We sell hobby and classroom parts online, and people keep asking for a small brushed DC motor for toy cars and fans that plugs in without soldering. Packs of five, two million motors a year. It runs on 3 V from two AA cells: 16,500 rpm free, give or take 15 %, 0.4 mN m rated and 1.2 mN m stalled, drawing at most 0.4 A free and 1.5 A stalled. Runs last five minutes with breaks, indoors, some 20 hours in all. A wheel jammed for three seconds mustn't kill it.

It has to fit the gearboxes and clips people already own, so it's the 130 frame: 20 mm over the round sides, 15 over the flats, 25 long, with a 6.15 mm pilot in front (up to 2 high) and a 10 mm one behind (up to 2.6 high). The shaft is 2 mm, for gears bored 1.9 to 1.95, with at least 6.5 mm clear ahead of the pilot. People pull gears off with up to 30 N, and it must still spin freely. Connections may stand 3 mm out of one flat. I want leads of 80 mm or more with a two-way 2.54 mm socket for 0.64 mm square pins, and a matching loose lead with bare ends. Turning the plug over should reverse it. With both leads it stays under 22 g, for postage.

Returns eat our margin, so nothing inside may come loose when a parcel drops a metre. It must meet RoHS, and I need it landed at 35 cents with leads. The maker builds toy motors, with his own presses, moulding and winding. His drawing press can't strike a part from the side, and his line has no time to trim parts by hand.

**Design reasoning**

**What 3 V and 16,500 rpm ask of the winding**

1. I allow 0.35 A for friction and iron loss, and 2.3 ohm in all. The motor constant is then (3 V − 0.35 A × 2.3 ohm) / 1,728 rad/s = 1.27 mV s, which is also 1.27 mN m an ampere. Stall current is 3 / 2.3 = 1.3 A, and stall torque 1.27 × (1.3 − 0.35) = 1.2 mN m. The rated 0.4 mN m takes 0.35 + 0.4 / 1.27 = 0.67 A, or 2 W. About 0.5 W of that leaves by the shaft, so 1.5 W heats the motor.

2. The armature has three poles. Two would leave a dead point where the motor can't start. Five would run smoother, but need five coils and five soldered joints instead of three, which cost more.

3. Each pole carries 65 turns of 0.12 mm wire, 2.9 ohm. In delta that is 2.9 beside 5.8, or 1.9 ohm; brushes and leads add the rest. The pole flux is estimated at 20.5 µWb, and 390 conductors × 20.5 µWb / 2π gives the 1.27 mN m an ampere. With 80 turns the constant rises to 1.56 and the free speed drops to about 13,600 rpm, below the limit of 14,000.

**Flux from cheap magnets in a light shell**

4. Two ferrite arcs supply the field. Neodymium would give more flux, but the estimated flux is enough: through an arm 1.8 wide and 9 long it makes 20.5 / 16.2 = 1.27 T, which electrical steel carries. The core is 13 across in a 13.8 magnet bore, so the air gap is 0.4 mm.

5. The housing is a drawn steel can, because it closes the magnetic circuit as well as forming the frame. Its wall is 0.5 mm. A 1 mm wall, grown inward, would add about 4 g and break the 22 g limit.

**Magnets that must survive the post**

6. Glue needs curing time, and a failed bond means a jammed rotor. Each magnet therefore has mechanical stops. Two tabs lanced from the upper flat stop the upper horns, and a U of 0.8 mm wire on the lower flat pushes the lower horns apart. A dent in each round side stops the front ends, and two prongs on the cap stand 0.4 mm behind the rear ends.

7. The drawing press can't strike from the side. A setting press lances the stops in the empty, plated can, over a mandrel, and bends the two rim tabs in a second stroke once the cap is in.

**A shaft that gets pulled**

8. At the front, an oiled bronze bush sits in the can's collar with its flange on the inside of the end wall. A pull on a gear runs from knurl to stack, insulator hub, spacer, washers and flange, and never relies on the bush's press fit. The least contact is between spacer and slotted hub, about 4.5 mm²: 30 N makes 6.7 MPa, and even moist nylon yields only at about 40.

9. At the rear the shaft runs in the nylon cap itself. A second bush would be one more part to make and press. The surface speed is 1.73 m/s. With an estimated 0.28 N on a land 2 × 2.4 mm, the load is 0.06 MPa, or 0.1 MPa m/s, about the limit of dry nylon, which grease raises well above that.

10. Laminations and mouldings add up their errors along the shaft. Nobody trims them: the rotor is gauged against the can, and one, two or three front washers of 0.25 bring the end play to between 0.1 and 0.5 mm. It is 0.3 with two.

**Soldering next to plastic**

11. RoHS means lead-free solder, which melts at 227 °C. Nylon would soften under the commutator, so its sleeve is glass-filled PPS, which melts at 280 °C. A fibre ring, which doesn't melt, holds the three copper segments.

12. The slits lie on the poles' centrelines, so each coil is switched as its pole faces a magnet. Keys between sleeve and insulator fix that angle.

**Brushes for twenty hours**

13. The brushes are plain bronze leaves, 0.1 thick. Carbon tips would last longer, but add a part and a joint to each brush, so they wait for the life test. Pressing with 0.2 N at 4.6 mm from its support, a leaf sees 0.92 N mm / 0.0035 mm³ = 263 MPa, about half the yield of hard bronze.

14. Each leaf is staked to its terminal, and the pair is pressed into a nylon carrier. A slot in the rear boss admits a blade that holds the leaves apart while the cap goes on.

**Leads**

15. 26 AWG leads carry 2 A. The two-way housings have no key, so the plug can be turned over to reverse the motor.

**Making**

- Can: drawn, pierced, sized and zinc plated. The volume pays for transfer tooling.
- Laminations, terminals, brushes: progressive dies. Segments: blanked, then formed in a closed die. Half-sheared dimples lock 18 laminations into one stack inside the die.
- Cap, carrier, insulators, spacer, sleeve: moulded. The cap's outer walls and the insulators' liners have draft. The cap's bearing is cored small and reamed to 2.05.
- Bush: pressed, sintered, sized on a pin so that its pores stay open, and oiled.
- Shaft: cut from wire, knurled, hardened and ground on both sides of the knurl.
- Magnet spring: bent from wire.
- Bought: magnets, winding and lead wire, solder, fibre ring, washers, housings and contacts.

**Assembly and service**

1. Lance the can; add bush, magnets and spring from the open end, then magnetise.
2. Stand the segments in the sleeve and press the ring over them.
3. Press the stack on the shaft, add both insulators, then the commutator. Wind, and solder the tangs.
4. Press on the spacer, gauge, and add washers. Grease the commutator and the rear journal, and insert the rotor.
5. Stake the brushes and solder the leads before the terminals meet any nylon. Press them into the carrier, and slide that into the cap.
6. Spread the brushes, close the cap and bend the tabs. Crimp and latch the contacts.
7. Test end play, speed, current and direction.

The motor isn't meant to be opened. The contacts, the housings and the loose lead can be replaced.

**Check against the brief**

- Free speed: to be tested. It works out at 16,500 rpm; magnet grade and friction may spread it from an estimated 15,300 to 18,500.
- Torque: to be tested. 1.2 mN m stalled has no margin, so a weak magnet or a warm winding misses it. Winding and magnet grade must be worked out for more, together with the current below.
- Current: to be tested at 0.35 A free and 1.3 A stalled. If the rotor jams with a brush across a slit, two coils lie in parallel and 3 / (1.45 + 0.4) = 1.6 A flows, so the 1.5 A is missed there. More turns alone don't settle it: 72 make 3.2 ohm a coil and 3 / (1.6 + 0.4) = 1.5 A, which leaves nothing for the wire's tolerance, and the free speed drops to about 14,900 rpm, so that the slow end of its spread, some 7 % lower, falls below 14,000. A fixed resistance in a lead helps, because it doesn't change with the rotor's position. On paper, 70 turns of 0.14 wire, 2.3 ohm a coil, with 0.5 ohm more in a lead draw at most 3 / (1.15 + 0.9) = 1.46 A, and give 1.2 mN m stalled and about 15,400 rpm. Before release the turns, the wire and that resistance, with its place, heat and cost, must be worked out together, so that the motor keeps to 1.5 A in every rotor position and still meets the free speed and stall torque. The model doesn't have this change yet; it still has the winding described above.
- Five-minute runs: to be tested; the can should warm by about 30 K.
- Twenty hours: to be tested. The bare leaves are the first thing to wear out; if they fall short, carbon tips must come in.
- Three-second jam: to be tested. From cold, one coil takes 0.87 A, so 2.2 W heats 0.19 g of copper by 30 K a second, or 90 K; its wire is class 155 and bears that. The brush contact, and a jam straight after a full run, are open; for the latter the coils must start below about 155 − 90 = 65 °C.
- Frame: met, 20 × 15 × 25, with pilots 1.7 and 2.3 high (limits 2 and 2.6).
- Shaft: met, 2 mm with 7.5 clear (at least 6.5).
- Connections: met, about 2.3 mm out of the flat, over the solder, of the 3 allowed.
- 30 N pull: contact pressures hold; the knurl's grip, and free spinning afterwards, are to be tested. When a gear is pushed on, the rear stub, 1.5 long, should be supported, or the push lands on the can's two thin rim tabs. The tabs' strength must be worked out, and the buyer asked for a label on each pack that tells people to stand the motor on that stub while they push; there is none yet.
- Leads: met, about 95 and 100 mm against 80, with a two-way 2.54 socket for 0.64 pins, and bare ends on the loose lead. Reversing: met, but a plug the wrong way round also runs the toy backwards.
- Mass: met, 19.5 g estimated, under 22.
- One-metre drop: to be tested. The magnets have stops, but the shock on these and on the rim tabs must be worked out. The soldered leads have no strain relief; the cap needs a clamp for them, which isn't in the model yet.
- RoHS: the solder is lead-free; the other materials need suppliers' declarations.
- Maker's limits: met. No side strike while drawing, and washers instead of trimming.
- 35 cents: not costed; parts, labour, both leads and freight must be added up before release. Ferrite, three poles, leaf brushes and the nylon rear bearing serve it.
- Also weak: at the worst limits the sleeve's neck can be 0.012 loose on the knurl, and then only the keys time it. The limits on knurl or neck must be narrowed by more than that.

design.py (build123d, millimetres) builds the pieces and their assembly, and ends with product, the parts list, where each made piece names the folder of its shop programs. Its other words: bodies: what moves as one, the first standing still; joins: how the copies of a body hold; joints: a tree, each at 0 in the pose drawn; flexible: thin and springy; cables: drawn only; order: each copy with the way it comes from, and how far; show: about six seconds of the product at work; set: formed after fitting; beside: lies by the product; in_place: wound, tied or threaded where it sits; yearly: how many are made in a year; spec: the ratings, loads, sizes and flows of such a product; drives: what moves each axis; tools: tool points with their payload; tolerances: datums, sizes and fits that matter, by piece. Part 1 of 2:

FILE: design.py
"""Type 130 brushed DC motor, 3 V, 16,500 rpm, with Dupont leads and a pin pigtail.

Motor frame: z runs along the shaft from the can's closed face toward the cap,
x across the arcs, y across the flats with the terminals at -y.
"""
from math import asin, atan2, cos, degrees, radians, sin, tan

from build123d import *


# Ratings at 3 V; torques in N m
FREE_RPM, RATED_TORQUE, STALL_TORQUE = 16500, 0.0004, 0.0012

# Can: 130 frame, for the clips and pockets of that size
FRAME_D, FRAME_FLATS, FRAME_L = 20, 15, 25
CAN_L, CAN_T, CAN_CORNER, CAN_NOSE = 20.5, 0.5, 2, 1.9
NOSE_D, NOSE_H, NOSE_EDGE, NOSE_ROOT = 6.15, 1.7, 0.15, 0.3  # front boss: an open collar, the pilot of the 130 frame
NOTCH_W, NOTCH_L = 2.8, 1.5
TAB_W, TAB_L, TAB_SLIT, TAB_ANGLE, TAB_R = 2, 1.9, 0.9, 60, 0.3
LANCE_ROOT, LANCE_W, LANCE_TAIL, LANCE_ANGLE = 1.9, 2.7, 1.7, 22
LANCE_FROM, LANCE_CREST, LANCE_TO = 7.6, 10.5, 14.6
DENT_Z, DENT_R, DENT_DEPTH = 3.5, 1.5, 0.6
BORE_R, BORE_FLAT = FRAME_D / 2 - CAN_T, FRAME_FLATS / 2 - CAN_T
TAB_ROOT = CAN_L - TAB_L
LANCE_KNEE = Vector(LANCE_ROOT + CAN_T / 2, BORE_FLAT + CAN_T / 2)
HORN = LANCE_KNEE + Vector(LANCE_W - CAN_T / 2, 0).rotate(Axis.Z, -LANCE_ANGLE)

# Shaft and bearings
SHAFT_D, SHAFT_L, SHAFT_OUT, SHAFT_CHAMFER = 2, 38, 7.5, 0.2  # for push-on pinions and propellers of the 2 mm series
KNURL_D = 2.1  # straight knurl under the spacer, the stack and the commutator's neck
KNURL_LIMITS, NECK_LIMITS = [-0.01, 0.04], [-0.032, 0.032]  # on the knurl's crests and the neck's bore: a light drive fit
BEARING_BORE = 2.05  # sized in the bush, reamed in the cap
NOSE_BORE, BUSH_PRESS = 5.2, 0.025  # H7/r7 on the sized bush
BUSH_CHAMFER, BUSH_LAND, BUSH_FLANGE_D, BUSH_FLANGE_T = 0.15, 0.15, 7.6, 0.6
WASHER_BORE, WASHER_D, WASHER_T, END_PLAY = 2.1, 4, 0.25, 0.3
FRONT_WASHERS = 2  # they set the end play: a long rotor takes one fewer, a short rotor one more
SHAFT_Z = -NOSE_H - SHAFT_OUT
BUSH_D, BUSH_L, BUSH_Z = NOSE_BORE + BUSH_PRESS, NOSE_H + CAN_T + BUSH_FLANGE_T, -NOSE_H

# Field
MAGNET_BORE, MAGNET_L, MAGNET_PLAY, MAGNET_GAP, MAGNET_CHAMFER = 13.8, 12, 0.02, 0.1, 0.4
SPRING_WIRE, SPRING_LEG, SPRING_FREE = 0.8, 11.6, 12
SPRING_Y = BORE_FLAT - SPRING_WIRE / 2
SPRING_R = HORN.X + (SPRING_Y - HORN.Y) * tan(radians(LANCE_ANGLE)) - SPRING_WIRE / 2 / cos(radians(LANCE_ANGLE))

# Armature
POLES, CORE_D, LAMINATIONS, LAMINATION_T, LAMINATION_BORE = 3, 13, 18, 0.5, 2.02
ARM_W, SLOT_FLOOR, SHOE_ROOT, SHOE_TIP, SHOE_ANGLE = 1.8, 1.85, 5.4, 5.75, 48
SHOE_BEND, SHOE_BEND_ANGLE, SHOE_BEND_R, SHOE_SLANT, SLOT_R = 5.7, 28, 5, 1.2, 0.3
DIMPLE_AT, DIMPLE_D, DIMPLE_H, DIMPLE_PRESS, DIMPLE_PLAY = 5.4, 0.8, 0.2, 0.02, 0.1  # interlock the stack in the die
LINING, LINER_PLAY, LINER_DRAFT, LINER_GAP, LINER_LEAD = 0.7, 0.05, 0.5, 0.2, 0.5  # the lining stands this far off the steel
PLATE_D, PLATE_T, LINING_R, LINING_BEND_R, LIP_W, LIP_T, LIP_H = 12.8, 0.6, 0.15, 2, 5.2, 0.8, 1.8
HUB_D, HUB_H, HUB_BORE = 4.2, 1.5, 2.3
KEY_W, KEY_H, KEY_PLAY = 1, 0.7, 0.1
COPPER_D, WIRE_D, COIL_FROM, COIL_R = 0.12, 0.14, 2.35, 0.25  # wire bare and over its enamel
ROW_TURNS = [4, *[5] * 10, 4, 4, 3]  # from the slot's floor out to the shoe
PITCH = 360 / POLES
STACK_L = LAMINATIONS * LAMINATION_T
STACK_Z = DENT_Z + (MAGNET_L - STACK_L) / 2
LINER_L = (STACK_L - LINER_GAP) / 2
COIL_W, COIL_BUILD = len(ROW_TURNS) * WIRE_D, max(ROW_TURNS) * WIRE_D

# Commutator and spacer: the slits lie on the poles' centrelines, so a coil is switched as its pole faces a magnet
ROTOR_L, PRESS_BORE, NECK_BORE, SPACER_D, LEAD_IN = 22.35, 2, 2.07, 3.8, 0.2
TRACK_D, SEGMENT_T, SEGMENT_SLIT, SEGMENT_SETBACK, BEVEL_L, BEVEL_T = 4, 0.2, 0.3, 0.2, 0.3, 0.1
FLANGE_D, FLANGE_T, NECK_L, RING_T, RING_PRESS, RIB_W = 6.2, 1.8, 2.4, 1, 0.1, 0.25
FOOT_L, FOOT_RELIEF, POCKET_PLAY, POCKET_FLARE = 1.1, 0.25, 0.02, 0.3  # each segment stands on two feet in the flange
TANG_W, TANG_TIP, TANG_R, BEAD_D, BEAD_AT = 1, 5, 0.2, 1.6, 4.4
SPACER_Z = BUSH_Z + BUSH_L + END_PLAY / 2 + FRONT_WASHERS * WASHER_T
SPACER_L = STACK_Z - HUB_H - SPACER_Z  # it stops on the insulator's hub, so the stack takes a pull on the shaft
WASHERS_Z = [*[SPACER_Z - (k + 1) * WASHER_T for k in range(FRONT_WASHERS)], SPACER_Z + ROTOR_L]
SLEEVE_Z = STACK_Z + STACK_L + HUB_H
SLEEVE_D, SLEEVE_L = TRACK_D - 2 * SEGMENT_T, SPACER_Z + ROTOR_L - SLEEVE_Z
SEGMENT_Z = SLEEVE_Z + NECK_L + FLANGE_T
SEGMENT_L = SLEEVE_L - NECK_L - FLANGE_T - SEGMENT_SETBACK
TANG_DROP = TANG_R + SEGMENT_T
KNURL_FROM, KNURL_TO = SPACER_Z + LEAD_IN - SHAFT_Z, SLEEVE_Z + NECK_L - SHAFT_Z  # from the output end

# End cap
CAP_L, CAP_ROUND, CAP_EDGE, DRAFT = FRAME_L - CAN_L, 2.6, 0.9, 1
SHOULDER_ROWS = range(0, 85, 12)
BOSS_D, BOSS_H, BOSS_FLAT, BOSS_CORNER, BOSS_EDGE = 10, 2.3, 3.8, 1, 0.4
SLOT_L, SLOT_W, SLOT_Y = 5.8, 0.8, -3
GROOVE_W, GROOVE_FLOOR = 2.8, 7.3
CAP_WALL, CAP_END, SPIGOT_L, SPIGOT_PLAY, SPIGOT_LEAD, THRUST_D = 1.3, 1.1, 2.8, 0.02, 0.3, 4
ROOM_CORNER, ROOM_EDGE, BLEND = 0.7, 0.5, 0.3
PRONG_W, PRONG_T, PRONG_GAP = 2.4, 1.2, 0.4  # rear stops of the magnets
PRONG_AT, PRONG_L = (BORE_R + MAGNET_BORE / 2) / 2, CAN_L - SPIGOT_L - PRONG_GAP - DENT_Z - MAGNET_L
THRUST_Z = SPACER_Z + ROTOR_L + WASHER_T + END_PLAY / 2
BEARING_L = FRAME_L + BOSS_H - THRUST_Z  # the rear bearing runs on into a hub, up to the commutator

# Brush gear
CARRIER_W, CARRIER_L, CARRIER_OUT, PAD_OUT, PAD_T = 8.6, 3, 1.4, 1, 1.2
RECESS_W, RECESS_DEPTH = 2, 0.3  # across the middle of the carrier's bar and the pad's edge
STEM_W, STEM_TOP, CHEEK_T = 5, -6.3, 0.8
STRIP_W, TERMINAL_T, TERMINAL_R, TERMINAL_TOP = 2.1, 0.35, 0.35, -4.6
JAWS_W, JAW_TOP, JAW_PINCH, GATE_PLAY = 7.8, -4.8, 0.03, 0.05  # the slots are tight by the pinch on each side
TAG_BEND, TAG_L, TAG_ANGLE, TAG_HOLE = 4.9, 3, 30, 1
PEG_Y, PEG_D, PEG_HOLE, PEG_HEAD, PEG_HEAD_H = -5.65, 0.8, 0.82, 1, 0.07
BRUSH_T, BRUSH_FOOT, BRUSH_KNEE, BRUSH_KINK, BRUSH_TIP = 0.1, -7.1, -4.4, 12, 1.5
BRUSH_R, BRUSH_FREE, FORK_W, FORK_L = 0.5, 5, 0.3, 2.8
SOLDER_D, SOLDER_TAIL_D, SOLDER_TAIL, SOLDER_SKEW = 2.2, 1, 3.8, 15
PEG_SHEAR = BRUSH_T + PEG_HEAD_H * (PEG_HEAD / PEG_D) ** 2
GATE_W, JAW_X = JAWS_W + 2 * GATE_PLAY, STEM_W / 2 + BRUSH_T + TERMINAL_T - JAW_PINCH
STRIP_Z = CAN_L + (CHEEK_T + CARRIER_L) / 2
FOOT_Y = -(FRAME_FLATS + TERMINAL_T) / 2
TAG_EYE = Vector(TAG_BEND, FOOT_Y) + Vector(TAG_L - STRIP_W / 2, 0).rotate(Axis.Z, -TAG_ANGLE)

# Leads and connectors: Dupont 2.54 crimp housings for 0.64 square pins
LEAD_D, CORE_WIRE_D, WAY, PIN, PIN_OUT = 1.4, 0.5, 2.54, 0.64, 6
HOUSING_L, WINDOW_X, WINDOW_L, WINDOW_W, FINGER_L, FINGER_SLIT = 14, 8.2, 2, 1.7, 3.8, 0.2
HOUSING_EDGE, PIN_POINT = 0.1, 0.2
CAVITY, CAVITY_L, MOUTH, MOUTH_LEAD, BARB_L, BARB_H, LATCH_PLAY = 1.8, 13.2, 1, 0.35, 1.4, 0.45, 0.02
CONTACT, CONTACT_T, GRIP_X, GRIP_L, CRIMP_X, CRIMP_L, CRIMP_D = 1.76, 0.18, 1.2, 1.6, 3.6, 2.4, 1
BOX_R, GRIP_R, CRIMP_R, THROAT, LEAF_R = 0.25, 0.6, 0.4, 0.54, 1

ROTOR_ANGLE = 30
SOCKET_AT, SOCKET_ANGLE = (115.7, 1), 51
PLUG_AT, PLUG_ANGLE = (100.4, 22.5), 8


def polar(radius, angle):
    return radius * cos(radians(angle)), radius * sin(radians(angle))


def frame_section(inset=0.0, arcs_inset=0.0):
    """The two flats and two arcs of the frame, less an even inset and a further one at the arcs."""
    with BuildSketch() as section:
        Circle(FRAME_D / 2 - inset - arcs_inset)
        Rectangle(FRAME_D + 1, FRAME_FLATS - 2 * inset, mode=Mode.INTERSECT)
        fillet([v for v in section.vertices() if abs(v.Y) > 1], CAN_CORNER - inset)
    return section.sketch


def strip_section(points, thickness, inner_radius):
    """Bent strip seen on edge; the points lie on its middle."""
    with BuildSketch() as section:
        with BuildLine():
            FilletPolyline(*points, radius=inner_radius + thickness / 2)
            offset(amount=thickness / 2, side=Side.BOTH)
        make_face()
        for end, before in ((points[0], points[1]), (points[-1], points[-2])):
            heading = Vector(end) - Vector(before)
            with Locations(Location(Vector(end), (0, 0, Vector(1, 0).get_signed_angle(heading, Vector(0, 0, 1))))):
                Rectangle(thickness, 2 * thickness, align=(Align.MIN, Align.CENTER), mode=Mode.SUBTRACT)
    return section.sketch


def rounded_polygon(corners):
    """A face through (x, y, corner radius) points."""
    with BuildSketch() as shape:
        Polygon(*[c[:2] for c in corners], align=None)
        for x, y, radius in corners:
            if radius:
                fillet(shape.vertices().sort_by_distance((x, y, 0))[0], radius)
    return shape.sketch


def level_face(builder, z):
    """The largest flat face at that height."""
    return builder.faces().filter_by(Plane.XY).filter_by_position(Axis.Z, z - 0.01, z + 0.01).sort_by(SortBy.AREA)[-1]


# ---------------------------------------------------------------- stator

def drawn_form(inset, length=CAN_L, nose=NOSE_H):
    """The solid within the can's outer face (inset 0) or inner face (inset CAN_T)."""
    with BuildPart() as form:
        extrude(Plane.XY.offset(inset) * frame_section(inset), length - inset)
        fillet(form.edges().group_by(Axis.Z)[0], CAN_NOSE - inset)
        with BuildSketch(Plane.XY.offset(inset)):
            Circle(NOSE_D / 2 - inset)
        extrude(amount=-nose)
        root = form.edges().filter_by_position(Axis.Z, inset - 0.01, inset + 0.01)
        fillet(root.sort_by_distance((0, 0, 0))[0], NOSE_ROOT + inset)
    return form.part


def lance_outline(root=LANCE_ROOT):
    """A magnet stop seen on the flat; its tail is the magnet's lead-in."""
    crest, tail = LANCE_ROOT + LANCE_W, LANCE_ROOT + LANCE_TAIL
    with BuildSketch(Plane.XZ) as outline:
        with BuildLine():
            Polyline((tail, LANCE_TO), (root, LANCE_TO), (root, LANCE_FROM), (crest, LANCE_FROM), (crest, LANCE_CREST))
            TangentArc((crest, LANCE_CREST), (tail, LANCE_TO), tangent=(0, 1))
        make_face()
    return outline.sketch


def make_can_shell():
    """The can as drawn, trimmed, pierced and sized."""
    with BuildPart() as shell:
        add(drawn_form(0))
        fillet(shell.edges().group_by(Axis.Z)[0], NOSE_EDGE)
        add(drawn_form(CAN_T, CAN_L + 1), mode=Mode.SUBTRACT)
        Cylinder(NOSE_BORE / 2, 4 * NOSE_H, mode=Mode.SUBTRACT)
        with BuildSketch(Plane.XZ):
            with Locations((0, CAN_L)):
                Rectangle(NOTCH_W, 2 * NOTCH_L)
        extrude(amount=-FRAME_FLATS, mode=Mode.SUBTRACT)
        with BuildSketch(Plane.YZ):
            with Locations((0, CAN_L)), GridLocations(TAB_W + TAB_SLIT, 0, 2, 1):
                SlotOverall(2 * TAB_L + TAB_SLIT, TAB_SLIT, rotation=90)
        extrude(amount=FRAME_D, both=True, mode=Mode.SUBTRACT)
    return shell.part


def tab_path():
    """Middle of a rim tab bent inward, as (radius, z) points."""
    middle, bend = FRAME_D / 2 - CAN_T / 2, TAB_R + CAN_T / 2
    setback = bend * tan(radians(TAB_ANGLE / 2))
    leg = TAB_L - bend * radians(TAB_ANGLE) + setback
    knee = Vector(middle, TAB_ROOT + setback)
    return [Vector(middle, TAB_ROOT - CAN_T), knee, knee + Vector(polar(leg, 90 + TAB_ANGLE))]


def bent_tab():
    with BuildPart() as tab:
        revolve(Plane.XZ.rotated((0, 0, -15)) * strip_section(tab_path(), CAN_T, TAB_R), Axis.Z, 30)
        Box(2 * FRAME_D, TAB_W, 4 * CAN_L, mode=Mode.INTERSECT)
    return tab.part


def bent_lance():
    path = [LANCE_KNEE - Vector(CAN_T, 0), LANCE_KNEE, LANCE_KNEE + Vector(polar(2 * LANCE_W, -LANCE_ANGLE))]
    with BuildPart() as lance:
        extrude(strip_section(path, CAN_T, CAN_T), CAN_L, dir=(0, 0, 1))
        sheared = extrude(lance_outline(0), FRAME_FLATS, dir=(0, 1, 0), mode=Mode.PRIVATE)
        add(sheared.rotate(Axis(LANCE_KNEE, (0, 0, 1)), -LANCE_ANGLE), mode=Mode.INTERSECT)
    return lance.part


def dent_form(grown):
    """Half a ball, cut off square where the magnet butts against it."""
    with BuildPart() as dent:
        with Locations((FRAME_D / 2 + DENT_R - DENT_DEPTH, 0, DENT_Z)):
            Sphere(DENT_R + grown, arc_size2=0, align=(Align.CENTER, Align.CENTER, Align.MAX))
        if grown:
            Cylinder(FRAME_D / 2 - CAN_T / 2, 2 * CAN_L, mode=Mode.INTERSECT)
    return dent.part


def make_can():
    with BuildPart() as can:
        add(make_can_shell())
        # stops for the magnets' upper horns, lanced before the magnets go in
        opening = extrude(lance_outline(), FRAME_FLATS, dir=(0, 1, 0), mode=Mode.PRIVATE)
        add([opening, opening.mirror(Plane.YZ)], mode=Mode.SUBTRACT)
        lance = bent_lance()
        add([lance, lance.mirror(Plane.YZ)])
        # stops for the magnets' front ends
        inner, outer, tab = dent_form(CAN_T), dent_form(0), bent_tab()
        with PolarLocations(0, 2):
            add(inner)
            add(outer, mode=Mode.SUBTRACT)
        # rim tabs, closed over the cap
        with Locations((0, 0, TAB_ROOT)):
            Box(2 * FRAME_D, TAB_W + TAB_SLIT, 2 * TAB_L, align=(Align.CENTER, Align.CENTER, Align.MIN), mode=Mode.SUBTRACT)
        with PolarLocations(0, 2):
            add(tab)
    return can.part


def make_bush():
    """Pressed in from inside, until its flange lies square on the can's end wall."""
    wall = (BUSH_D - BEARING_BORE) / 2
    with BuildPart() as bush:
        with BuildSketch(Plane.XZ):
            with Locations((BEARING_BORE / 2 + wall / 2, BUSH_L / 2)):
                faces = Rectangle(wall - 2 * BUSH_LAND, BUSH_L)
                chamfer(faces.vertices(), BUSH_CHAMFER)
                Rectangle(wall, BUSH_L - 2 * BUSH_CHAMFER)
            with Locations((BUSH_FLANGE_D / 2, BUSH_L)):
                Rectangle((BUSH_FLANGE_D - BUSH_D + wall) / 2, BUSH_FLANGE_T, align=(Align.MAX, Align.MAX))
        revolve(axis=Axis.Z)
        fillet(level_face(bush, BUSH_L - BUSH_FLANGE_T).inner_wires()[0].edges(), NOSE_ROOT)
    return bush.part


def make_magnet():
    with BuildPart() as magnet:
        with BuildSketch() as section:
            Circle(BORE_R - MAGNET_PLAY)
            Rectangle(FRAME_D, 2 * (BORE_FLAT - MAGNET_GAP), align=(Align.MIN, Align.CENTER), mode=Mode.INTERSECT)
            # the horns lie square to the stops, and wedge the spring against the flat
            with Locations(*[Location((HORN.X, side * HORN.Y), -side * LANCE_ANGLE) for side in (1, -1)]):
                Rectangle(FRAME_D, BORE_FLAT, align=(Align.MAX, Align.CENTER), mode=Mode.SUBTRACT)
            Circle(MAGNET_BORE / 2, mode=Mode.SUBTRACT)
            fillet([v for v in section.vertices() if v.X > HORN.X + 1 and abs(v.Y) > 1], CAN_CORNER)
        extrude(amount=MAGNET_L)
        faces = magnet.faces().filter_by(GeomType.CYLINDER).filter_by(lambda f: abs(f.radius - MAGNET_BORE / 2) < 0.01)
        chamfer(faces.edges().filter_by(GeomType.CIRCLE), MAGNET_CHAMFER)
    return magnet.part


def make_magnet_spring():
    with BuildPart() as spring:
        with BuildLine(Plane.XZ) as path:
            Line((SPRING_R, SPRING_LEG), (SPRING_R, 0))
            ThreePointArc((SPRING_R, 0), (0, -SPRING_R), (-SPRING_R, 0))
            Line((-SPRING_R, 0), (-SPRING_R, SPRING_LEG))
        with BuildSketch(Plane((SPRING_R, 0, SPRING_LEG))):
            Circle(SPRING_WIRE / 2)
        sweep(path=path.wire())
    return spring.part


# ---------------------------------------------------------------- end cap and brush gear

def room_section(lean):
    """The cap's inside; the wall steps in behind the grooves."""
    with BuildSketch() as section:
        Circle(FRAME_D / 2 - CAP_WALL - lean)
        Rectangle(FRAME_D, FRAME_FLATS - 2 * (CAP_WALL + lean), mode=Mode.INTERSECT)
        with PolarLocations(GROOVE_FLOOR - CAP_END - lean, 2):
            Rectangle(FRAME_D, GROOVE_W + 2 * (CAP_END + lean), align=(Align.MIN, Align.CENTER), mode=Mode.SUBTRACT)
        fillet([v for v in section.vertices() if abs(v.Y) > 1], ROOM_CORNER)
    return section.sketch


def cap_room():
    floor = CAP_L - CAP_END
    with BuildPart() as room:
        loft([Plane.XY.offset(-SPIGOT_L) * room_section(0), Plane.XY.offset(floor) * room_section((SPIGOT_L + floor) * tan(radians(DRAFT)))], ruled=True)
        fillet(room.edges().group_by(Axis.Z)[-1], ROOM_EDGE)
        extrude(Plane.XY.offset(floor) * boss_section(CAP_END), BOSS_H)
        # hub of the rear bearing
        with Locations((0, 0, THRUST_Z - CAN_L)):
            Cylinder(THRUST_D / 2, BOSS_H, align=(Align.CENTER, Align.CENTER, Align.MIN), mode=Mode.SUBTRACT)
        fillet(level_face(room, floor + BOSS_H).edges(), LEAD_IN)
    return room.part


def cap_skin():
    """A drafted wall, then a shoulder that is round over the arcs and tight over the flats."""
    wall = CAP_L - CAP_ROUND
    lean = wall * tan(radians(DRAFT))
    with BuildPart() as skin:
        extrude(frame_section(), wall, taper=DRAFT)
        rows = []
        for angle in SHOULDER_ROWS:
            turned, risen = 1 - cos(radians(angle)), sin(radians(angle)) / sin(radians(SHOULDER_ROWS[-1]))
            flats = CAP_EDGE * turned ** 2 + lean * risen
            rows.append(Plane.XY.offset(wall + CAP_ROUND * risen) * frame_section(lean + flats, CAP_ROUND * turned + lean * risen - flats))
        loft(rows)
    return skin.part


def boss_section(inset):
    with BuildSketch() as section:
        Circle(BOSS_D / 2 - inset)
        with Locations((0, BOSS_FLAT - inset)):
            Rectangle(BOSS_D, BOSS_D, align=(Align.CENTER, Align.MIN), mode=Mode.SUBTRACT)
        fillet([v for v in section.vertices() if v.Y > 1], BOSS_CORNER)
    return section.sketch


def cap_groove():
    """Way for the closing tool, with the ramp that the can's tab is bent onto."""
    ramp = (BORE_R, TAB_ROOT + TAB_R * tan(radians(TAB_ANGLE / 2)) - CAN_L)
    foot = (GROOVE_FLOOR, ramp[1] + (BORE_R - GROOVE_FLOOR) / tan(radians(TAB_ANGLE)))
    lean, top = tan(radians(DRAFT)), CAP_L + 1
    with BuildPart() as groove:
        with BuildSketch(Plane.XZ):
            add(rounded_polygon([(BORE_R, -SPIGOT_L, 0), (FRAME_D, -SPIGOT_L, 0), (FRAME_D, top, 0), (foot[0] - top * lean, top, 0), (*foot, 0), (*ramp, TAB_R)]))
            with Locations((0, TAB_ROOT - CAN_L)):
                Rectangle(3 * FRAME_D, SPIGOT_L, align=(Align.CENTER, Align.MAX), mode=Mode.SUBTRACT)
        extrude(amount=GROOVE_W, both=True)
        with BuildSketch(Plane.YZ):
            with Locations((0, -SPIGOT_L)):
                Trapezoid(GROOVE_W - 2 * SPIGOT_L * lean, SPIGOT_L + top, 90 + DRAFT, align=(Align.CENTER, Align.MIN))
        extrude(amount=FRAME_D, mode=Mode.INTERSECT)
        fillet(groove.edges().filter_by_position(Axis.X, 0, GROOVE_FLOOR + 0.01).filter_by_position(Axis.Z, -SPIGOT_L, CAP_L), BLEND)
    return groove.part


def cap_gate():
    """Opening for the brush carrier, flared as its lead-in."""
    with BuildPart() as gate:
        with BuildSketch(Plane.XZ.offset(-JAW_TOP)):
            half = GATE_W / 2
            Polygon((-half - SPIGOT_LEAD, -SPIGOT_L), (half + SPIGOT_LEAD, -SPIGOT_L), (half, 0), (half, CARRIER_L), (-half, CARRIER_L), (-half, 0), align=None)
        extrude(amount=FRAME_FLATS / 2 + JAW_TOP)
    return gate.part


def make_end_cap(bore=BEARING_BORE):
    half = FRAME_FLATS / 2
    with BuildPart() as cap:
        add(cap_skin())
        # pad behind the brush carrier
        with BuildSketch(Plane.YZ):
            root, crest = CAP_WALL - half, -half - PAD_OUT
            add(rounded_polygon([(crest, CARRIER_L, 0), (root, CARRIER_L, 0), (root, CARRIER_L + PAD_T, 0), (crest, CARRIER_L + PAD_T, CAP_EDGE)]))
        extrude(amount=CARRIER_W / 2, both=True)
        with Locations((0, -half, CARRIER_L)):
            Box(RECESS_W, PAD_OUT, RECESS_DEPTH, align=(Align.CENTER, Align.MAX, Align.MIN), mode=Mode.SUBTRACT)
        # rear boss
        extrude(Plane.XY.offset(CAP_L) * boss_section(0), BOSS_H, taper=DRAFT)
        fillet(cap.edges().group_by(Axis.Z)[-1], BOSS_EDGE)
        fillet(level_face(cap, CAP_L).inner_wires()[0].edges(), BLEND)
        # spigot
        extrude(frame_section(CAN_T + SPIGOT_PLAY), -SPIGOT_L)
        chamfer(cap.edges().group_by(Axis.Z)[0], SPIGOT_LEAD)
        # prongs that keep the magnets from sliding back
        with BuildSketch(Plane.XY.offset(-SPIGOT_L)):
            with PolarLocations(PRONG_AT, 2):
                RectangleRounded(PRONG_T, PRONG_W, BLEND)
        extrude(amount=-PRONG_L, taper=DRAFT)
        add(cap_room(), mode=Mode.SUBTRACT)
        add(cap_gate(), mode=Mode.SUBTRACT)
        groove = cap_groove()
        with PolarLocations(0, 2):
            add(groove, mode=Mode.SUBTRACT)
        extrude(Plane.XY.offset(CAP_L + BOSS_H) * cap_holes(bore), -BEARING_L, mode=Mode.SUBTRACT)
        mouth = cap.edges().filter_by(GeomType.CIRCLE).filter_by(lambda e: abs(e.radius - bore / 2) < 0.01)
        chamfer(mouth, LEAD_IN)
    return cap.part


def cap_holes(bore):
    """The rear bearing, and the slot through which the brushes are spread."""
    with BuildSketch() as holes:
        Circle(bore / 2)
        with Locations((0, SLOT_Y)):
            SlotOverall(SLOT_L, SLOT_W)
    return holes.sketch


def make_carrier():
    """Each terminal is pressed, with its brush, into an angled slot between stem, bar and jaw."""
    face, back = -FRAME_FLATS / 2, -FRAME_FLATS / 2 - CARRIER_OUT
    up = (Align.CENTER, Align.MIN)
    with BuildPart() as carrier:
        with BuildSketch():
            with Locations((0, back)):
                RectangleRounded(CARRIER_W, CARRIER_OUT - TERMINAL_T + JAW_PINCH, BLEND, align=up)
                Rectangle(STEM_W + 2 * JAW_PINCH, STEM_TOP - back, align=up)
            # the jaws back the terminals against the brushes' pressure
            with Locations((0, face - JAW_PINCH)), GridLocations(JAWS_W / 2 + JAW_X, 0, 2, 1):
                RectangleRounded(JAWS_W / 2 - JAW_X, JAW_TOP - face + JAW_PINCH, TERMINAL_R, align=up)
        extrude(amount=CARRIER_L)
        chamfer(carrier.edges().group_by(Axis.Z)[-1], LEAD_IN)
        # the cheek is the slots' floor; it keeps the terminals off the can's rim, and its shoulders lie on the cap's flat
        with BuildSketch() as cheek:
            with Locations((0, back)):
                RectangleRounded(CARRIER_W, face - back, BLEND, align=up)
                RectangleRounded(JAWS_W, JAW_TOP - back, TERMINAL_R, align=up)
            with Locations((0, STEM_TOP)):
                Rectangle(STEM_W - 2 * BLEND, FRAME_FLATS, align=up, mode=Mode.SUBTRACT)
            fillet([v for v in cheek.vertices() if abs(v.X) < STEM_W / 2], BLEND)
        extrude(amount=CHEEK_T)
        with Locations((0, back)):
            Box(RECESS_W, RECESS_DEPTH, CARRIER_L, align=(*up, Align.MIN), mode=Mode.SUBTRACT)
        # the tongue lies under the can's rim, and keeps the magnet spring from backing out
        with BuildSketch():
            with Locations((0, SPIGOT_PLAY - BORE_FLAT)):
                Rectangle(JAWS_W, STEM_TOP + BORE_FLAT - SPIGOT_PLAY, align=up)
        extrude(amount=-SPIGOT_L)
        chamfer(carrier.edges().group_by(Axis.Z)[0].sort_by(Axis.Y)[0], LEAD_IN)
    return carrier.part


def terminal_path():
    leg = (STEM_W + TERMINAL_T) / 2 + BRUSH_T
    knee = Vector(TAG_BEND, FOOT_Y)
    return [Vector(leg, TERMINAL_TOP), Vector(leg, FOOT_Y), knee, knee + Vector(polar(TAG_L, -TAG_ANGLE))]


def make_terminal(staked=True):
    inner = STEM_W / 2 + BRUSH_T
    eye = Plane(TAG_EYE, x_dir=polar(1, -TAG_ANGLE), z_dir=polar(1, 90 - TAG_ANGLE))
    with BuildPart() as terminal:
        extrude(strip_section(terminal_path(), TERMINAL_T, TERMINAL_R), STRIP_W / 2, both=True)
        with BuildSketch(eye):
            Rectangle(STRIP_W, 2 * STRIP_W, align=(Align.MIN, Align.CENTER))
            Circle(STRIP_W / 2, mode=Mode.SUBTRACT)
            Circle(TAG_HOLE / 2)
        extrude(amount=TERMINAL_T, both=True, mode=Mode.SUBTRACT)
        # half-sheared peg, upset over the brush
        with BuildSketch(Plane.YZ.offset(inner + TERMINAL_T)):
            with Locations((PEG_Y, 0)):
                Circle(PEG_D / 2)
        extrude(amount=-PEG_SHEAR, mode=Mode.SUBTRACT)
        with BuildSketch(Plane.YZ.offset(inner)):
            with Locations((PEG_Y, 0)):
                Circle(PEG_D / 2)
        extrude(amount=-BRUSH_T if staked else -PEG_SHEAR)
        if staked:
            with BuildSketch(Plane.YZ.offset(STEM_W / 2)):
                with Locations((PEG_Y, 0)):
                    Circle(PEG_HEAD / 2)
            extrude(amount=-PEG_HEAD_H)
    return terminal.part


def brush_path():
    root, tip = (STEM_W + BRUSH_T) / 2, (TRACK_D + BRUSH_T) / 2
    rise = (root - tip) / tan(radians(BRUSH_KINK))
    return [Vector(root, BRUSH_FOOT), Vector(root, BRUSH_KNEE), Vector(tip, BRUSH_KNEE + rise), Vector(tip, BRUSH_TIP)]


def make_brush():
    with BuildPart() as brush:
        extrude(strip_section(brush_path(), BRUSH_T, BRUSH_R), STRIP_W / 2, both=True)
        with BuildSketch(Plane.YZ):
            with Locations((PEG_Y, 0)):
                Circle(PEG_HOLE / 2)
            with Locations((BRUSH_TIP, 0)):
                SlotOverall(2 * FORK_L, FORK_W)
        extrude(amount=STEM_W, mode=Mode.SUBTRACT)
    return brush.part


def make_lead_solder():
    """Solder on a terminal's eye, running back along the bared end of the lead."""
    with BuildPart() as solder:
        with BuildSketch(Plane.XZ):
            with BuildLine():
                flank = CenterArc((0, 0), SOLDER_D / 2, -90, 130)
                taper = Line(flank @ 1, (SOLDER_TAIL_D / 2, SOLDER_D * 0.7))
                Polyline(taper @ 1, (SOLDER_TAIL_D / 2, SOLDER_TAIL), (0, SOLDER_TAIL), flank @ 0)
            make_face()
        revolve(axis=Axis.Z)
        with BuildSketch(Plane.XZ.rotated((0, SOLDER_SKEW, 0))):
            with Locations((-SOLDER_D / 2, 0)):
                SlotCenterToCenter(SOLDER_D, STRIP_W)
        extrude(amount=TERMINAL_T / 2, both=True, mode=Mode.SUBTRACT)
    return solder.part


# ---------------------------------------------------------------- rotor

def make_shaft():
    with BuildPart() as shaft:
        Cylinder(SHAFT_D / 2, SHAFT_L, align=(Align.CENTER, Align.CENTER, Align.MIN))
        chamfer(shaft.edges().filter_by(GeomType.CIRCLE), SHAFT_CHAMFER)
        with BuildSketch(Plane.XY.offset(KNURL_FROM)):
            Circle(KNURL_D / 2)
        extrude(amount=KNURL_TO - KNURL_FROM)
    return shaft.part


def slot_corners(lining=0.0, corner=SLOT_R, bend=SHOE_BEND_R):
    """The winding slot after the first pole, from mouth to mouth, as (x, y, corner radius); lining narrows it at shoes, arms and floor."""
    side, floor = ARM_W / 2 + lining, SLOT_FLOOR + lining
    root = (floor - side * sin(radians(PITCH / 2))) / cos(radians(PITCH / 2))
    half = [(*polar(CORE_D / 2 + 2 * SLOT_R, SHOE_ANGLE), corner), (*polar(SHOE_TIP - lining, SHOE_ANGLE), 0 if lining else corner),
            (*polar(SHOE_BEND - lining, SHOE_BEND_ANGLE), bend), (SHOE_ROOT - lining * SHOE_SLANT, side, corner), (root, side, corner)]
    across = [(*tuple(Vector(x, -y).rotate(Axis.Z, PITCH))[:2], r) for x, y, r in half]
    return across + half[::-1]


def make_lamination():
    slot = rounded_polygon(slot_corners())
    with BuildPart() as lamination:
        with BuildSketch():
            Circle(CORE_D / 2)
            Circle(LAMINATION_BORE / 2, mode=Mode.SUBTRACT)
            with PolarLocations(0, POLES):
                add(slot, mode=Mode.SUBTRACT)
        extrude(amount=LAMINATION_T)
        # half-sheared dimples: each peg is pressed into the next lamination's pit
        with BuildSketch():
            with PolarLocations(DIMPLE_AT, POLES):
                Circle((DIMPLE_D - DIMPLE_PRESS) / 2)
        extrude(amount=DIMPLE_H, mode=Mode.SUBTRACT)
        with BuildSketch(Plane.XY.offset(LAMINATION_T)):
            with PolarLocations(DIMPLE_AT, POLES):
                Circle(DIMPLE_D / 2)
        extrude(amount=DIMPLE_H)
    return lamination.part


def liner_section(thinning):
    """The lining of one slot, from shoe tip to shoe tip, thinned on both faces."""
    outer, inner = slot_corners(LINER_PLAY + thinning), slot_corners(LINING - thinning, LINING_R, LINING_BEND_R)
    return rounded_polygon(outer[1:-1] + inner[1:-1][::-1])


def make_insulator():
    window = rounded_polygon(slot_corners(LINING, LINING_R, LINING_BEND_R))
    bore, hub, rim = HUB_BORE / 2, HUB_D / 2, PLATE_D / 2
    lean = (LINER_L - LINER_LEAD) * tan(radians(LINER_DRAFT))
    rows = ((0, 0), (LINER_LEAD - LINER_L, lean), (-LINER_L, lean + LEAD_IN / 2))
    liner = loft([Plane.XY.offset(z) * liner_section(thinning) for z, thinning in rows], ruled=True)
    with BuildPart() as insulator:
        # hub and plate
        with BuildSketch(Plane.XZ):
            add(rounded_polygon([(bore, 0, LEAD_IN), (rim, 0, 0), (rim, PLATE_T, 0), (hub, PLATE_T, LEAD_IN), (hub, HUB_H, 0), (bore, HUB_H, 0)]))
        revolve(axis=Axis.Z)
        with BuildSketch():
            with PolarLocations(0, POLES):
                add(window)
        extrude(amount=HUB_H, mode=Mode.SUBTRACT)
        # lips that keep the end turns in, in line with the shoes' lining
        with BuildSketch():
            with PolarLocations(SHOE_ROOT - LINING * SHOE_SLANT, POLES):
                RectangleRounded(LIP_T, LIP_W, BLEND, align=(Align.MIN, Align.CENTER))
        extrude(amount=LIP_H)
        # liners, drafted and with a lead-in; those of the two insulators meet at the stack's middle
        with PolarLocations(0, POLES):
            add(liner)
        # room for the last lamination's pegs
        with BuildSketch():
            with PolarLocations(DIMPLE_AT, POLES):
                Circle(DIMPLE_D / 2 + DIMPLE_PLAY)
        extrude(amount=DIMPLE_H + DIMPLE_PLAY, mode=Mode.SUBTRACT)
        # keyways that time the commutator
        with BuildSketch(Plane.XY.offset(HUB_H)):
            with PolarLocations(0, POLES, PITCH / 2):
                Rectangle(HUB_D, KEY_W + KEY_PLAY, align=(Align.MIN, Align.CENTER))
        extrude(amount=-KEY_H - KEY_PLAY, mode=Mode.SUBTRACT)
    return insulator.part


def make_coil():
    """The winding of one arm, row by row from the slot's floor outward."""
    width, length = ARM_W + 2 * LINING, STACK_L + 2 * PLATE_T
    with BuildPart() as coil:
        for row, turns in enumerate(ROW_TURNS):
            build = turns * WIRE_D
            with BuildPart() as loop:
                with BuildSketch(Plane.YZ.offset(COIL_FROM + row * WIRE_D)):
                    RectangleRounded(width + 2 * build, length + 2 * build, build + COIL_R)
                extrude(amount=WIRE_D)
                chamfer(loop.faces().filter_by(Plane.YZ).edges(), WIRE_D / 3)
        Box(CORE_D, width, length, mode=Mode.SUBTRACT)
    return coil.part


def make_spacer():
    with BuildPart() as spacer:
        with BuildSketch():
            Circle(SPACER_D / 2)
            Circle(PRESS_BORE / 2, mode=Mode.SUBTRACT)
        extrude(amount=SPACER_L)
        chamfer(spacer.edges().filter_by(GeomType.CIRCLE).group_by(Edge.length)[0], LEAD_IN)
    return spacer.part


def make_sleeve():
    base = (Align.CENTER, Align.CENTER, Align.MIN)
    with BuildPart() as sleeve:
        Cylinder(SLEEVE_D / 2, SLEEVE_L, align=base)
        chamfer(sleeve.edges().group_by(Axis.Z)[-1], LEAD_IN / 2)
        Cylinder(HUB_D / 2, NECK_L, align=base)
        with Locations((0, 0, NECK_L)):
            Cylinder(FLANGE_D / 2, FLANGE_T, align=base)
        fillet(level_face(sleeve, NECK_L).inner_wires()[0].edges(), BLEND)
        # pocket for the segments' feet, flared at its mouth
        with BuildSketch(Plane.XZ):
            with Locations((SLEEVE_D / 2, NECK_L + FLANGE_T)):
                gap = SEGMENT_T + POCKET_PLAY
                Polygon((0, 0), (0, -FOOT_L), (gap, -FOOT_L), (gap, -FOOT_L / 2), (gap + POCKET_FLARE, 0), align=None)
        revolve(axis=Axis.Z, mode=Mode.SUBTRACT)
        # recesses for the tangs
        with BuildSketch(Plane.XY.offset(NECK_L + FLANGE_T)):
            with PolarLocations(0, POLES):
                Rectangle(FLANGE_D, TANG_W + KEY_PLAY, align=(Align.MIN, Align.CENTER))
            Circle(SLEEVE_D / 2, mode=Mode.SUBTRACT)
        extrude(amount=-TANG_DROP, mode=Mode.SUBTRACT)
        # ribs that part the segments, across the pocket and under the ring
        for top, reach in ((0, FLANGE_D), (RING_T, TRACK_D - RING_PRESS)):
            with BuildSketch(Plane.XY.offset(NECK_L + FLANGE_T - FOOT_L)):
                with PolarLocations(0, POLES, PITCH / 2):
                    Rectangle(FLANGE_D, RIB_W, align=(Align.MIN, Align.CENTER))
                Circle(reach / 2, mode=Mode.INTERSECT)
            extrude(amount=FOOT_L + top)
        # timing keys
        with BuildSketch():
            with PolarLocations(0, POLES):
                Rectangle(HUB_D, KEY_W, align=(Align.MIN, Align.CENTER))
            Circle(HUB_D / 2, mode=Mode.INTERSECT)
            Circle(HUB_BORE / 2 + KEY_PLAY, mode=Mode.SUBTRACT)
        extrude(amount=-KEY_H)
        chamfer(sleeve.edges().group_by(Axis.Z)[0].filter_by(GeomType.LINE), KEY_PLAY)
        # the bore is eased in the neck, where only the knurl's crests bite
        Cylinder(PRESS_BORE / 2, 2 * SLEEVE_L, mode=Mode.SUBTRACT)
        Cylinder(NECK_BORE / 2, 2 * (NECK_L + LEAD_IN), mode=Mode.SUBTRACT)
        chamfer([level_face(sleeve, z).edges().sort_by_distance((0, 0, z))[0] for z in (0, SLEEVE_L)], LEAD_IN)
    return sleeve.part


def tang_path():
    middle, level = (TRACK_D - SEGMENT_T) / 2, SEGMENT_T / 2 - TANG_DROP
    return [Vector(middle, TANG_DROP), Vector(middle, level), Vector(TANG_TIP + 1, level)]


def make_segment():
    inner, outer = SLEEVE_D / 2, TRACK_D / 2
    with BuildPart() as segment:
        # the shell, bevelled at its far end as the ring's lead-in
        with BuildSketch(Plane.XZ.rotated((0, 0, -PITCH / 2))):
            Polygon((inner, -FOOT_L), (outer, -FOOT_L), (outer, SEGMENT_L - BEVEL_L), (outer - BEVEL_T, SEGMENT_L), (inner, SEGMENT_L), align=None)
        revolve(axis=Axis.Z, revolution_arc=PITCH)
        with BuildSketch():
            for side in (1, -1):
                with PolarLocations(0, 1, side * PITCH / 2), Locations((0, -side * SEGMENT_SLIT / 2)):
                    Rectangle(2 * TRACK_D, TRACK_D, align=(Align.CENTER, Align.MIN if side > 0 else Align.MAX))
        extrude(amount=2 * SEGMENT_L, both=True, mode=Mode.SUBTRACT)
        # the tang is raised between the two feet
        Box(2 * TRACK_D, TANG_W + 2 * FOOT_RELIEF, 2 * FOOT_L, align=(Align.CENTER, Align.CENTER, Align.MAX), mode=Mode.SUBTRACT)
        with BuildPart():
            revolve(Plane.XZ.rotated((0, 0, -30)) * strip_section(tang_path(), SEGMENT_T, TANG_R), Axis.Z, 60)
            with BuildSketch():
                SlotOverall(2 * TANG_TIP, TANG_W)
            extrude(amount=1, both=True, mode=Mode.INTERSECT)
    return segment.part


def make_ring():
    with BuildPart() as ring:
        with BuildSketch():
            Circle(FLANGE_D / 2)
            Circle((TRACK_D - RING_PRESS) / 2, mode=Mode.SUBTRACT)
        extrude(amount=RING_T)
        chamfer(ring.edges().filter_by(GeomType.CIRCLE).group_by(Edge.length)[0], LEAD_IN / 2)
    return ring.part


def make_tang_solder():
    """The wire wrapped on a tang, under its bead of solder."""
    with BuildPart() as solder:
        with Locations((BEAD_AT, 0, SEGMENT_T / 2 - TANG_DROP)):
            Sphere(BEAD_D / 2)
        add(make_segment(), mode=Mode.SUBTRACT)
    return solder.part


def make_washer():
    with BuildPart() as washer:
        with BuildSketch():
            Circle(WASHER_D / 2)
            Circle(WASHER_BORE / 2, mode=Mode.SUBTRACT)
        extrude(amount=WASHER_T)
    return washer.part


# ---------------------------------------------------------------- connectors: x runs from the lead to the mating face

def make_housing():
    along = (Align.MIN, Align.CENTER)
    with BuildPart() as housing:
        Box(HOUSING_L, 2 * WAY, WAY, align=(*along, Align.CENTER))
        chamfer(housing.edges().filter_by(Axis.X), HOUSING_EDGE)
        with GridLocations(0, WAY, 1, 2):
            Box(CAVITY_L, CAVITY, CAVITY, align=(*along, Align.CENTER), mode=Mode.SUBTRACT)
            Box(HOUSING_L, MOUTH, MOUTH, align=(*along, Align.CENTER), mode=Mode.SUBTRACT)
        chamfer([e for w in housing.faces().sort_by(Axis.X)[-1].inner_wires() for e in w.edges()], MOUTH_LEAD)
        # windows and latch fingers
        with BuildSketch():
            with GridLocations(0, WAY, 1, 2):
                with Locations((WINDOW_X - FINGER_L, 0)):
                    Rectangle(FINGER_L + WINDOW_L, WINDOW_W, align=along)
                    Rectangle(FINGER_L, WINDOW_W - 2 * FINGER_SLIT, align=along, mode=Mode.SUBTRACT)
        extrude(amount=WAY, mode=Mode.SUBTRACT)
        for side in (1, -1):
            with BuildSketch(Plane.XZ.offset(side * WAY / 2)):
                Polygon((WINDOW_X - BARB_L, CAVITY / 2), (WINDOW_X, CAVITY / 2 - BARB_H), (WINDOW_X, CAVITY / 2), align=None)
            extrude(amount=WINDOW_W / 2 - FINGER_SLIT, both=True)
    return housing.part


def contact_body():
    """Insulation grip, wire crimp, spine and box, as both kinds of contact have them."""
    box_x = WINDOW_X + LATCH_PLAY
    with BuildPart() as body:
        with BuildSketch(Plane.YZ.offset(box_x)):
            RectangleRounded(CONTACT, CONTACT, BOX_R)
            Rectangle(CONTACT - 2 * CONTACT_T, CONTACT - 2 * CONTACT_T, mode=Mode.SUBTRACT)
        extrude(amount=CAVITY_L - box_x)
        with Locations((GRIP_X, 0, -CONTACT / 2)):
            Box(box_x - GRIP_X, CRIMP_D, CONTACT_T, align=(Align.MIN, Align.CENTER, Align.MIN))
        with BuildSketch(Plane.YZ.offset(GRIP_X)):
            RectangleRounded(CONTACT, CONTACT, GRIP_R)
            Circle(LEAD_D / 2, mode=Mode.SUBTRACT)
        extrude(amount=GRIP_L)
        with BuildSketch(Plane.YZ.offset(CRIMP_X)):
            with Locations((0, -CONTACT / 2)):
                RectangleRounded(CRIMP_D + CONTACT_T, CRIMP_D + CONTACT_T, CRIMP_R, align=(Align.CENTER, Align.MIN))
        extrude(amount=CRIMP_L)
    return body.part


def make_socket_contact():
    wall, throat = CONTACT / 2 - 0.75 * CONTACT_T, (THROAT + CONTACT_T) / 2
    with BuildPart() as contact:
        add(contact_body())
        leaf = strip_section([(CAVITY_L - CONTACT_T, wall), (WINDOW_X + WINDOW_L, throat), (WINDOW_X + WINDOW_L / 2, throat + CONTACT_T)], CONTACT_T, LEAF_R)
        spring = extrude(Plane.XZ * leaf, CRIMP_D / 2, both=True)
        mirror(spring, Plane.XY)
    return contact.part


def make_pin_contact():
    with BuildPart() as contact:
        add(contact_body())
        with BuildSketch(Plane.YZ.offset(CAVITY_L)):
            RectangleRounded(CONTACT, CONTACT, BOX_R)
        extrude(amount=-2 * CONTACT_T)
        with BuildSketch(Plane.YZ.offset(CAVITY_L)):
            Rectangle(PIN, PIN)
        extrude(amount=HOUSING_L - CAVITY_L + PIN_OUT)
        chamfer(contact.edges().group_by(Axis.X)[-1], PIN_POINT)
    return contact.part

# ---------------------------------------------------------------- places

HEEL = Vector(CAN_NOSE, CAN_NOSE - FRAME_FLATS / 2)
SPAN = Vector(STRIP_Z, TAG_EYE.Y) - HEEL
TILT = degrees(atan2(-SPAN.Y, SPAN.X) - asin((CAN_NOSE - SOLDER_D / 2) / SPAN.length))
LIFT = CAN_NOSE - HEEL.rotate(Axis.Z, TILT).Y
MOTOR = Pos(0, 0, LIFT) * Rot(0, -TILT, 0) * Plane.YZ.location
ROTOR = MOTOR * Rot(0, 0, ROTOR_ANGLE)
ARMS = [ROTOR * Rot(0, 0, k * PITCH) for k in range(POLES)]
BARS = [arm * Rot(0, 0, PITCH / 2) * Pos(0, 0, SEGMENT_Z) for arm in ARMS]
STRIPS = [MOTOR * Pos(0, 0, STRIP_Z) * Rot(0, turn, 0) for turn in (180, 0)]
EYES = [MOTOR * Pos(side * TAG_EYE.X, TAG_EYE.Y, STRIP_Z) * Rot(0, 0, turn) * Rot(0, -SOLDER_SKEW, 0) for side, turn in ((-1, 180 + TAG_ANGLE), (1, -TAG_ANGLE))]
SPRING = MOTOR * Pos(0, -SPRING_Y, CAN_NOSE + SPRING_R)
SOCKET = Pos(*SOCKET_AT, WAY / 2) * Rot(0, 0, SOCKET_ANGLE)
PLUG = Pos(*PLUG_AT, WAY / 2) * Rot(0, 0, PLUG_ANGLE)
SOCKET_WAYS = [SOCKET * Pos(0, side * WAY / 2) for side in (-1, 1)]
PLUG_WAYS = [PLUG * Pos(0, side * WAY / 2) for side in (1, -1)]

if __name__ == "__main__":
    magnet, lamination, insulator, coil = make_magnet(), make_lamination(), make_insulator(), make_coil()
    segment, tang_solder, washer, housing = make_segment(), make_tang_solder(), make_washer(), make_housing()
    terminal, brush, lead_solder = make_terminal(), make_brush(), make_lead_solder()
    socket_contact, pin_contact = make_socket_contact(), make_pin_contact()
    assembly = Compound(children=[
        MOTOR * make_can(),  # Can-1
        MOTOR * Pos(0, 0, BUSH_Z) * make_bush(),  # Front bush-1
        *[MOTOR * Rot(0, 0, turn) * Pos(0, 0, DENT_Z) * magnet for turn in (0, 180)],  # Magnet
        SPRING * make_magnet_spring(),  # Magnet spring-1
        MOTOR * Pos(0, 0, CAN_L) * make_end_cap(),  # End cap-1
        MOTOR * Pos(0, 0, CAN_L) * make_carrier(),  # Brush carrier-1
        *[place * terminal for place in STRIPS],  # Terminal
        *[place * brush for place in STRIPS],  # Brush
        *[place * lead_solder for place in EYES],  # Lead solder
        ROTOR * Pos(0, 0, SHAFT_Z) * make_shaft(),  # Shaft-1
        *[ROTOR * Pos(0, 0, STACK_Z + k * LAMINATION_T) * lamination for k in range(LAMINATIONS)],  # Lamination
        ROTOR * Pos(0, 0, STACK_Z) * Rot(180, 0, 0) * insulator,  # Core insulator-1
        ROTOR * Pos(0, 0, STACK_Z + STACK_L) * insulator,  # Core insulator-2
        *[arm * Pos(0, 0, STACK_Z + STACK_L / 2) * coil for arm in ARMS],  # Coil
        ROTOR * Pos(0, 0, SPACER_Z) * make_spacer(),  # Front spacer-1
        ROTOR * Rot(0, 0, PITCH / 2) * Pos(0, 0, SLEEVE_Z) * make_sleeve(),  # Commutator sleeve-1
        *[bar * segment for bar in BARS],  # Commutator segment
        ROTOR * Pos(0, 0, SEGMENT_Z) * make_ring(),  # Retaining ring-1
        *[bar * tang_solder for bar in BARS],  # Tang solder
        *[ROTOR * Pos(0, 0, z) * washer for z in WASHERS_Z],  # Thrust washer
        *[place * housing for place in (SOCKET, PLUG)],  # Connector housing
        *[place * socket_contact for place in SOCKET_WAYS],  # Socket contact
        *[place * pin_contact for place in PLUG_WAYS],  # Pin contact
    ])


def at(place, x=0.0, y=0.0, z=0.0):
    """A point of a placed piece in the product's frame."""
    return list((place * Pos(x, y, z)).position)


def way(place, x=0.0, y=0.0, z=0.0):
    """A direction of a placed piece in the product's frame."""
    return list((Vector(at(place, x, y, z)) - place.position).normalized())


def copies(name, count):
    return [f"{name}-{k + 1}" for k in range(count)]


def cable(body, diameter, finish, first, between, last):
    """A cable from one (point, direction) to another, running smoothly through the points between."""
    points = [Vector(p) for p in (first[0], *between, last[0])]
    middle = [(list(p), list((after - before).normalized())) for before, p, after in zip(points, points[1:], points[2:])]
    return {"d": diameter, "finish": finish, "through": [[body, *stop] for stop in (first, *middle, last)]}


def motor_lead(side, finish, run):
    eye, contact = EYES[side], SOCKET_WAYS[side]
    return cable("stator", LEAD_D, finish, (at(eye, z=SOLDER_TAIL), way(eye, z=1)), [*run, at(contact, -2), at(contact)], (at(contact, CRIMP_X), way(contact, 1)))


def pigtail(side, finish, run, tip):
    """One core of the pigtail, and its stripped and tinned end."""
    contact, end = PLUG_WAYS[side], run[-1]
    heading = list((Vector(tip) - Vector(end)).normalized())
    return [cable("stator", LEAD_D, finish, (at(contact, CRIMP_X), way(contact, -1)), [at(contact), at(contact, -2), *run[:-1]], (end, heading)),
            cable("stator", CORE_WIRE_D, "tin", (end, heading), [], (tip, heading))]


def coil_end(pole, side):
    """The end of a coil, led to the tang on that side of its pole."""
    arm = ARMS[pole]
    start = at(arm, COIL_FROM + COIL_W / 2, side * (ARM_W / 2 + LINING), STACK_Z + STACK_L + PLATE_T + COIL_BUILD - WIRE_D)
    end = at(arm, *polar(BEAD_AT, side * PITCH / 2), SEGMENT_Z - TANG_DROP)
    heading = list((Vector(end) - Vector(start)).normalized())
    return cable("rotor", WIRE_D, "copper", (start, heading), [], (end, heading))


RED, BLACK = "#c8221c plastic", "black plastic"
REAR, FRONT = way(MOTOR, z=1), way(MOTOR, z=-1)
STACK, SEGMENTS, COILS, BEADS = copies("Lamination", LAMINATIONS), copies("Commutator segment", POLES), copies("Coil", POLES), copies("Tang solder", POLES)
WASHERS = copies("Thrust washer", len(WASHERS_Z))

product = {
    "name": "Type 130 brushed DC motor, 3 V, with Dupont leads",
    "yearly": 2000000,
    "pieces": {
        "Can": {"folder": "can", "material": "steel DC01", "finish": "zinc steel", "set": True},  # the rim tabs are set after fitting; the same press lances the magnet stops in the empty can
        "Front bush": {"folder": "front_bush", "material": "sintered bronze", "finish": "dark bronze"},  # sized on a pin and soaked in oil as part of its sintering step
        "Magnet": {"bought": "ferrite arc magnet 19 x 13.8 x 12, Y10T", "material": "ferrite", "finish": "dark grey ceramic", "grams": 2.1},  # magnetised along x once both sit in the can
        "Magnet spring": {"folder": "magnet_spring", "material": "spring steel", "finish": "steel", "flexible": True},
        "End cap": {"folder": "end_cap", "material": "PA6", "finish": "#b81f16 plastic"},
        "Brush carrier": {"folder": "brush_carrier", "material": "PA6", "finish": "#d9d2b4 plastic"},
        "Terminal": {"folder": "terminal", "material": "brass C260", "finish": "tin", "set": True},
        "Brush": {"folder": "brush", "material": "phosphor bronze", "finish": "bronze", "flexible": True},
        "Lead solder": {"bought": "lead-free solder Sn99.3Cu0.7, 0.05 g", "material": "tin", "finish": "tin", "grams": 0.05},
        "Shaft": {"folder": "shaft", "material": "stainless steel 420", "finish": "steel"},
        "Lamination": {"folder": "lamination", "material": "electrical steel M400-50A", "finish": "steel"},
        "Core insulator": {"folder": "core_insulator", "material": "PA6", "finish": "#3f9a55 plastic"},
        "Coil": {"bought": f"enamelled copper wire {COPPER_D}, class 155, 1.9 m, wound to {sum(ROW_TURNS)} turns, 2.9 ohm", "material": "copper", "finish": "copper", "grams": 0.19},
        "Front spacer": {"folder": "front_spacer", "material": "acetal (POM)", "finish": "white plastic"},
        "Commutator sleeve": {"folder": "commutator_sleeve", "material": "PPS-GF40", "finish": "#4a4234 plastic"},  # it melts at 280 C, the tangs' solder at 227 C
        "Commutator segment": {"folder": "commutator_segment", "material": "copper", "finish": "copper"},
        "Retaining ring": {"bought": "vulcanised fibre washer 3.9 x 6.2 x 1", "material": "vulcanised fibre", "finish": "#7a3b32 plastic", "grams": 0.023},  # it stretches over the segments and doesn't melt
        "Tang solder": {"bought": "lead-free solder Sn99.3Cu0.7, 0.01 g", "material": "tin", "finish": "tin", "grams": 0.01},
        "Thrust washer": {"bought": "polyester thrust washer 2.1 x 4 x 0.25", "material": "PET", "finish": "white plastic", "grams": 0.003},
        "Connector housing": {"bought": "Dupont crimp connector housing 1x2, 2.54 mm pitch", "material": "PA6", "finish": BLACK, "grams": 0.12},
        "Socket contact": {"bought": "Dupont female crimp terminal 2.54 mm, 3 A", "material": "phosphor bronze", "finish": "tin", "grams": 0.08},
        "Pin contact": {"bought": "Dupont male crimp terminal 2.54 mm, 3 A", "material": "brass C260", "finish": "tin", "grams": 0.1},
    },
    "bodies": {
        "stator": ["Can-1"],
        "rotor": ["Shaft-1", *STACK, *copies("Core insulator", 2), *COILS, "Front spacer-1", "Commutator sleeve-1", *SEGMENTS, "Retaining ring-1", *BEADS,
                  *WASHERS],  # the washers float on the shaft
    },
    "joins": [
        ["Front bush-1", "Can-1", "press"],
        ["Can-1", "End cap-1", "stake"],
        *[[copy, "Can-1", "magnet"] for copy in copies("Magnet", 2)],
        *[[f"Terminal-{k}", f"Brush-{k}", "stake"] for k in (1, 2)],
        *[[f"Lead solder-{k}", f"Terminal-{k}", "solder"] for k in (1, 2)],
        *[[f"Terminal-{k}", "Brush carrier-1", "press"] for k in (1, 2)],
        *[[copy, after, "press"] for copy, after in zip(STACK, STACK[1:])],
        *[[copy, "Shaft-1", "press"] for copy in (*STACK, "Front spacer-1", "Commutator sleeve-1")],
        *[["Retaining ring-1", copy, "press"] for copy in SEGMENTS],  # one press fit over all three segments together
        *[[copy, f"Core insulator-{k}", "tie"] for copy in COILS for k in (1, 2)],
        *[[bead, copy, "solder"] for bead, copy in zip(BEADS, SEGMENTS)],
        *[[copy, "Connector housing-1", "snap"] for copy in copies("Socket contact", 2)],
        *[[copy, "Connector housing-2", "snap"] for copy in copies("Pin contact", 2)],
    ],
    "joints": [{"name": "shaft", "type": "hinge", "on": "stator", "moves": "rotor", "at": at(MOTOR), "axis": FRONT}],
    "drives": [{"joint": "shaft", "by": ["Magnet-1", "Coil-1"], "rated": RATED_TORQUE, "peak": STALL_TORQUE, "speed": FREE_RPM * 360 / 60}],  # both magnets and all three coils
    "tools": [{"on": "Shaft-1", "at": at(MOTOR, z=SHAFT_Z), "payload_kg": 0.005}],  # a push-on pinion or propeller, estimated
    "beside": ["Connector housing-2", *copies("Pin contact", 2)],
    # Supply: one rail, 3 V DC from outside (two AA cells), 0.35 A running free and 1.3 A stalled; leads 26 AWG for 2 A, contacts 3 A.
    # The motor has 2.3 ohm at the plug and gives 1.3 mN m an ampere; a stall heats it by 3.9 W, and must be brief.
    # Duty: short-time, as a toy motor's is; five minutes at the rated torque warm the can by about 30 K.
    # Plus: red pigtail, Pin contact-1, Socket contact-1, red lead, Terminal-1, Brush-1, commutator, three coils in delta.
    # Minus: Brush-2, Terminal-2, black lead, Socket contact-2, Pin contact-2, black pigtail.
    # There is no driver, brake, sensor or switch: pulling the plug stops the motor, and turning it over reverses it.
    "cables": [
        motor_lead(0, RED, [(33, -4.8, 0.8), (48, -6.8, 0.8), (62, -9.3, 0.8), (75, -11.5, 0.8), (86, -11.7, 1), (95.5, -11, 1.2), (104, -9.3, 1.5), (111, -6, 1.5)]),
        motor_lead(1, BLACK, [(39.5, 1.6, 0.8), (49, -1.8, 0.8), (65, -6.4, 0.8), (78.5, -9.3, 1), (89, -9.2, 1.2), (98, -7.8, 1.5), (105.5, -5, 1.5)]),
        *pigtail(0, RED, [(91, 22.2, 1.5), (81, 21.2, 1.5), (63.5, 21.5, 1.5), (45.5, 22.2, 1.5), (24, 24.5, 1.5), (8, 27, 1.5), (3, 27.5, 1.5)], (0.7, 27.2, 1.5)),
        *pigtail(1, BLACK, [(92, 20.4, 1), (81.5, 19.8, 0.8), (65, 19.8, 0.8), (47.5, 19.5, 0.8), (27.5, 21, 0.8), (10.5, 24.5, 0.8), (3.5, 26, 0.8)], (1.3, 26.2, 0.8)),
        *[coil_end(pole, side) for pole in range(POLES) for side in (1, -1)],
    ],
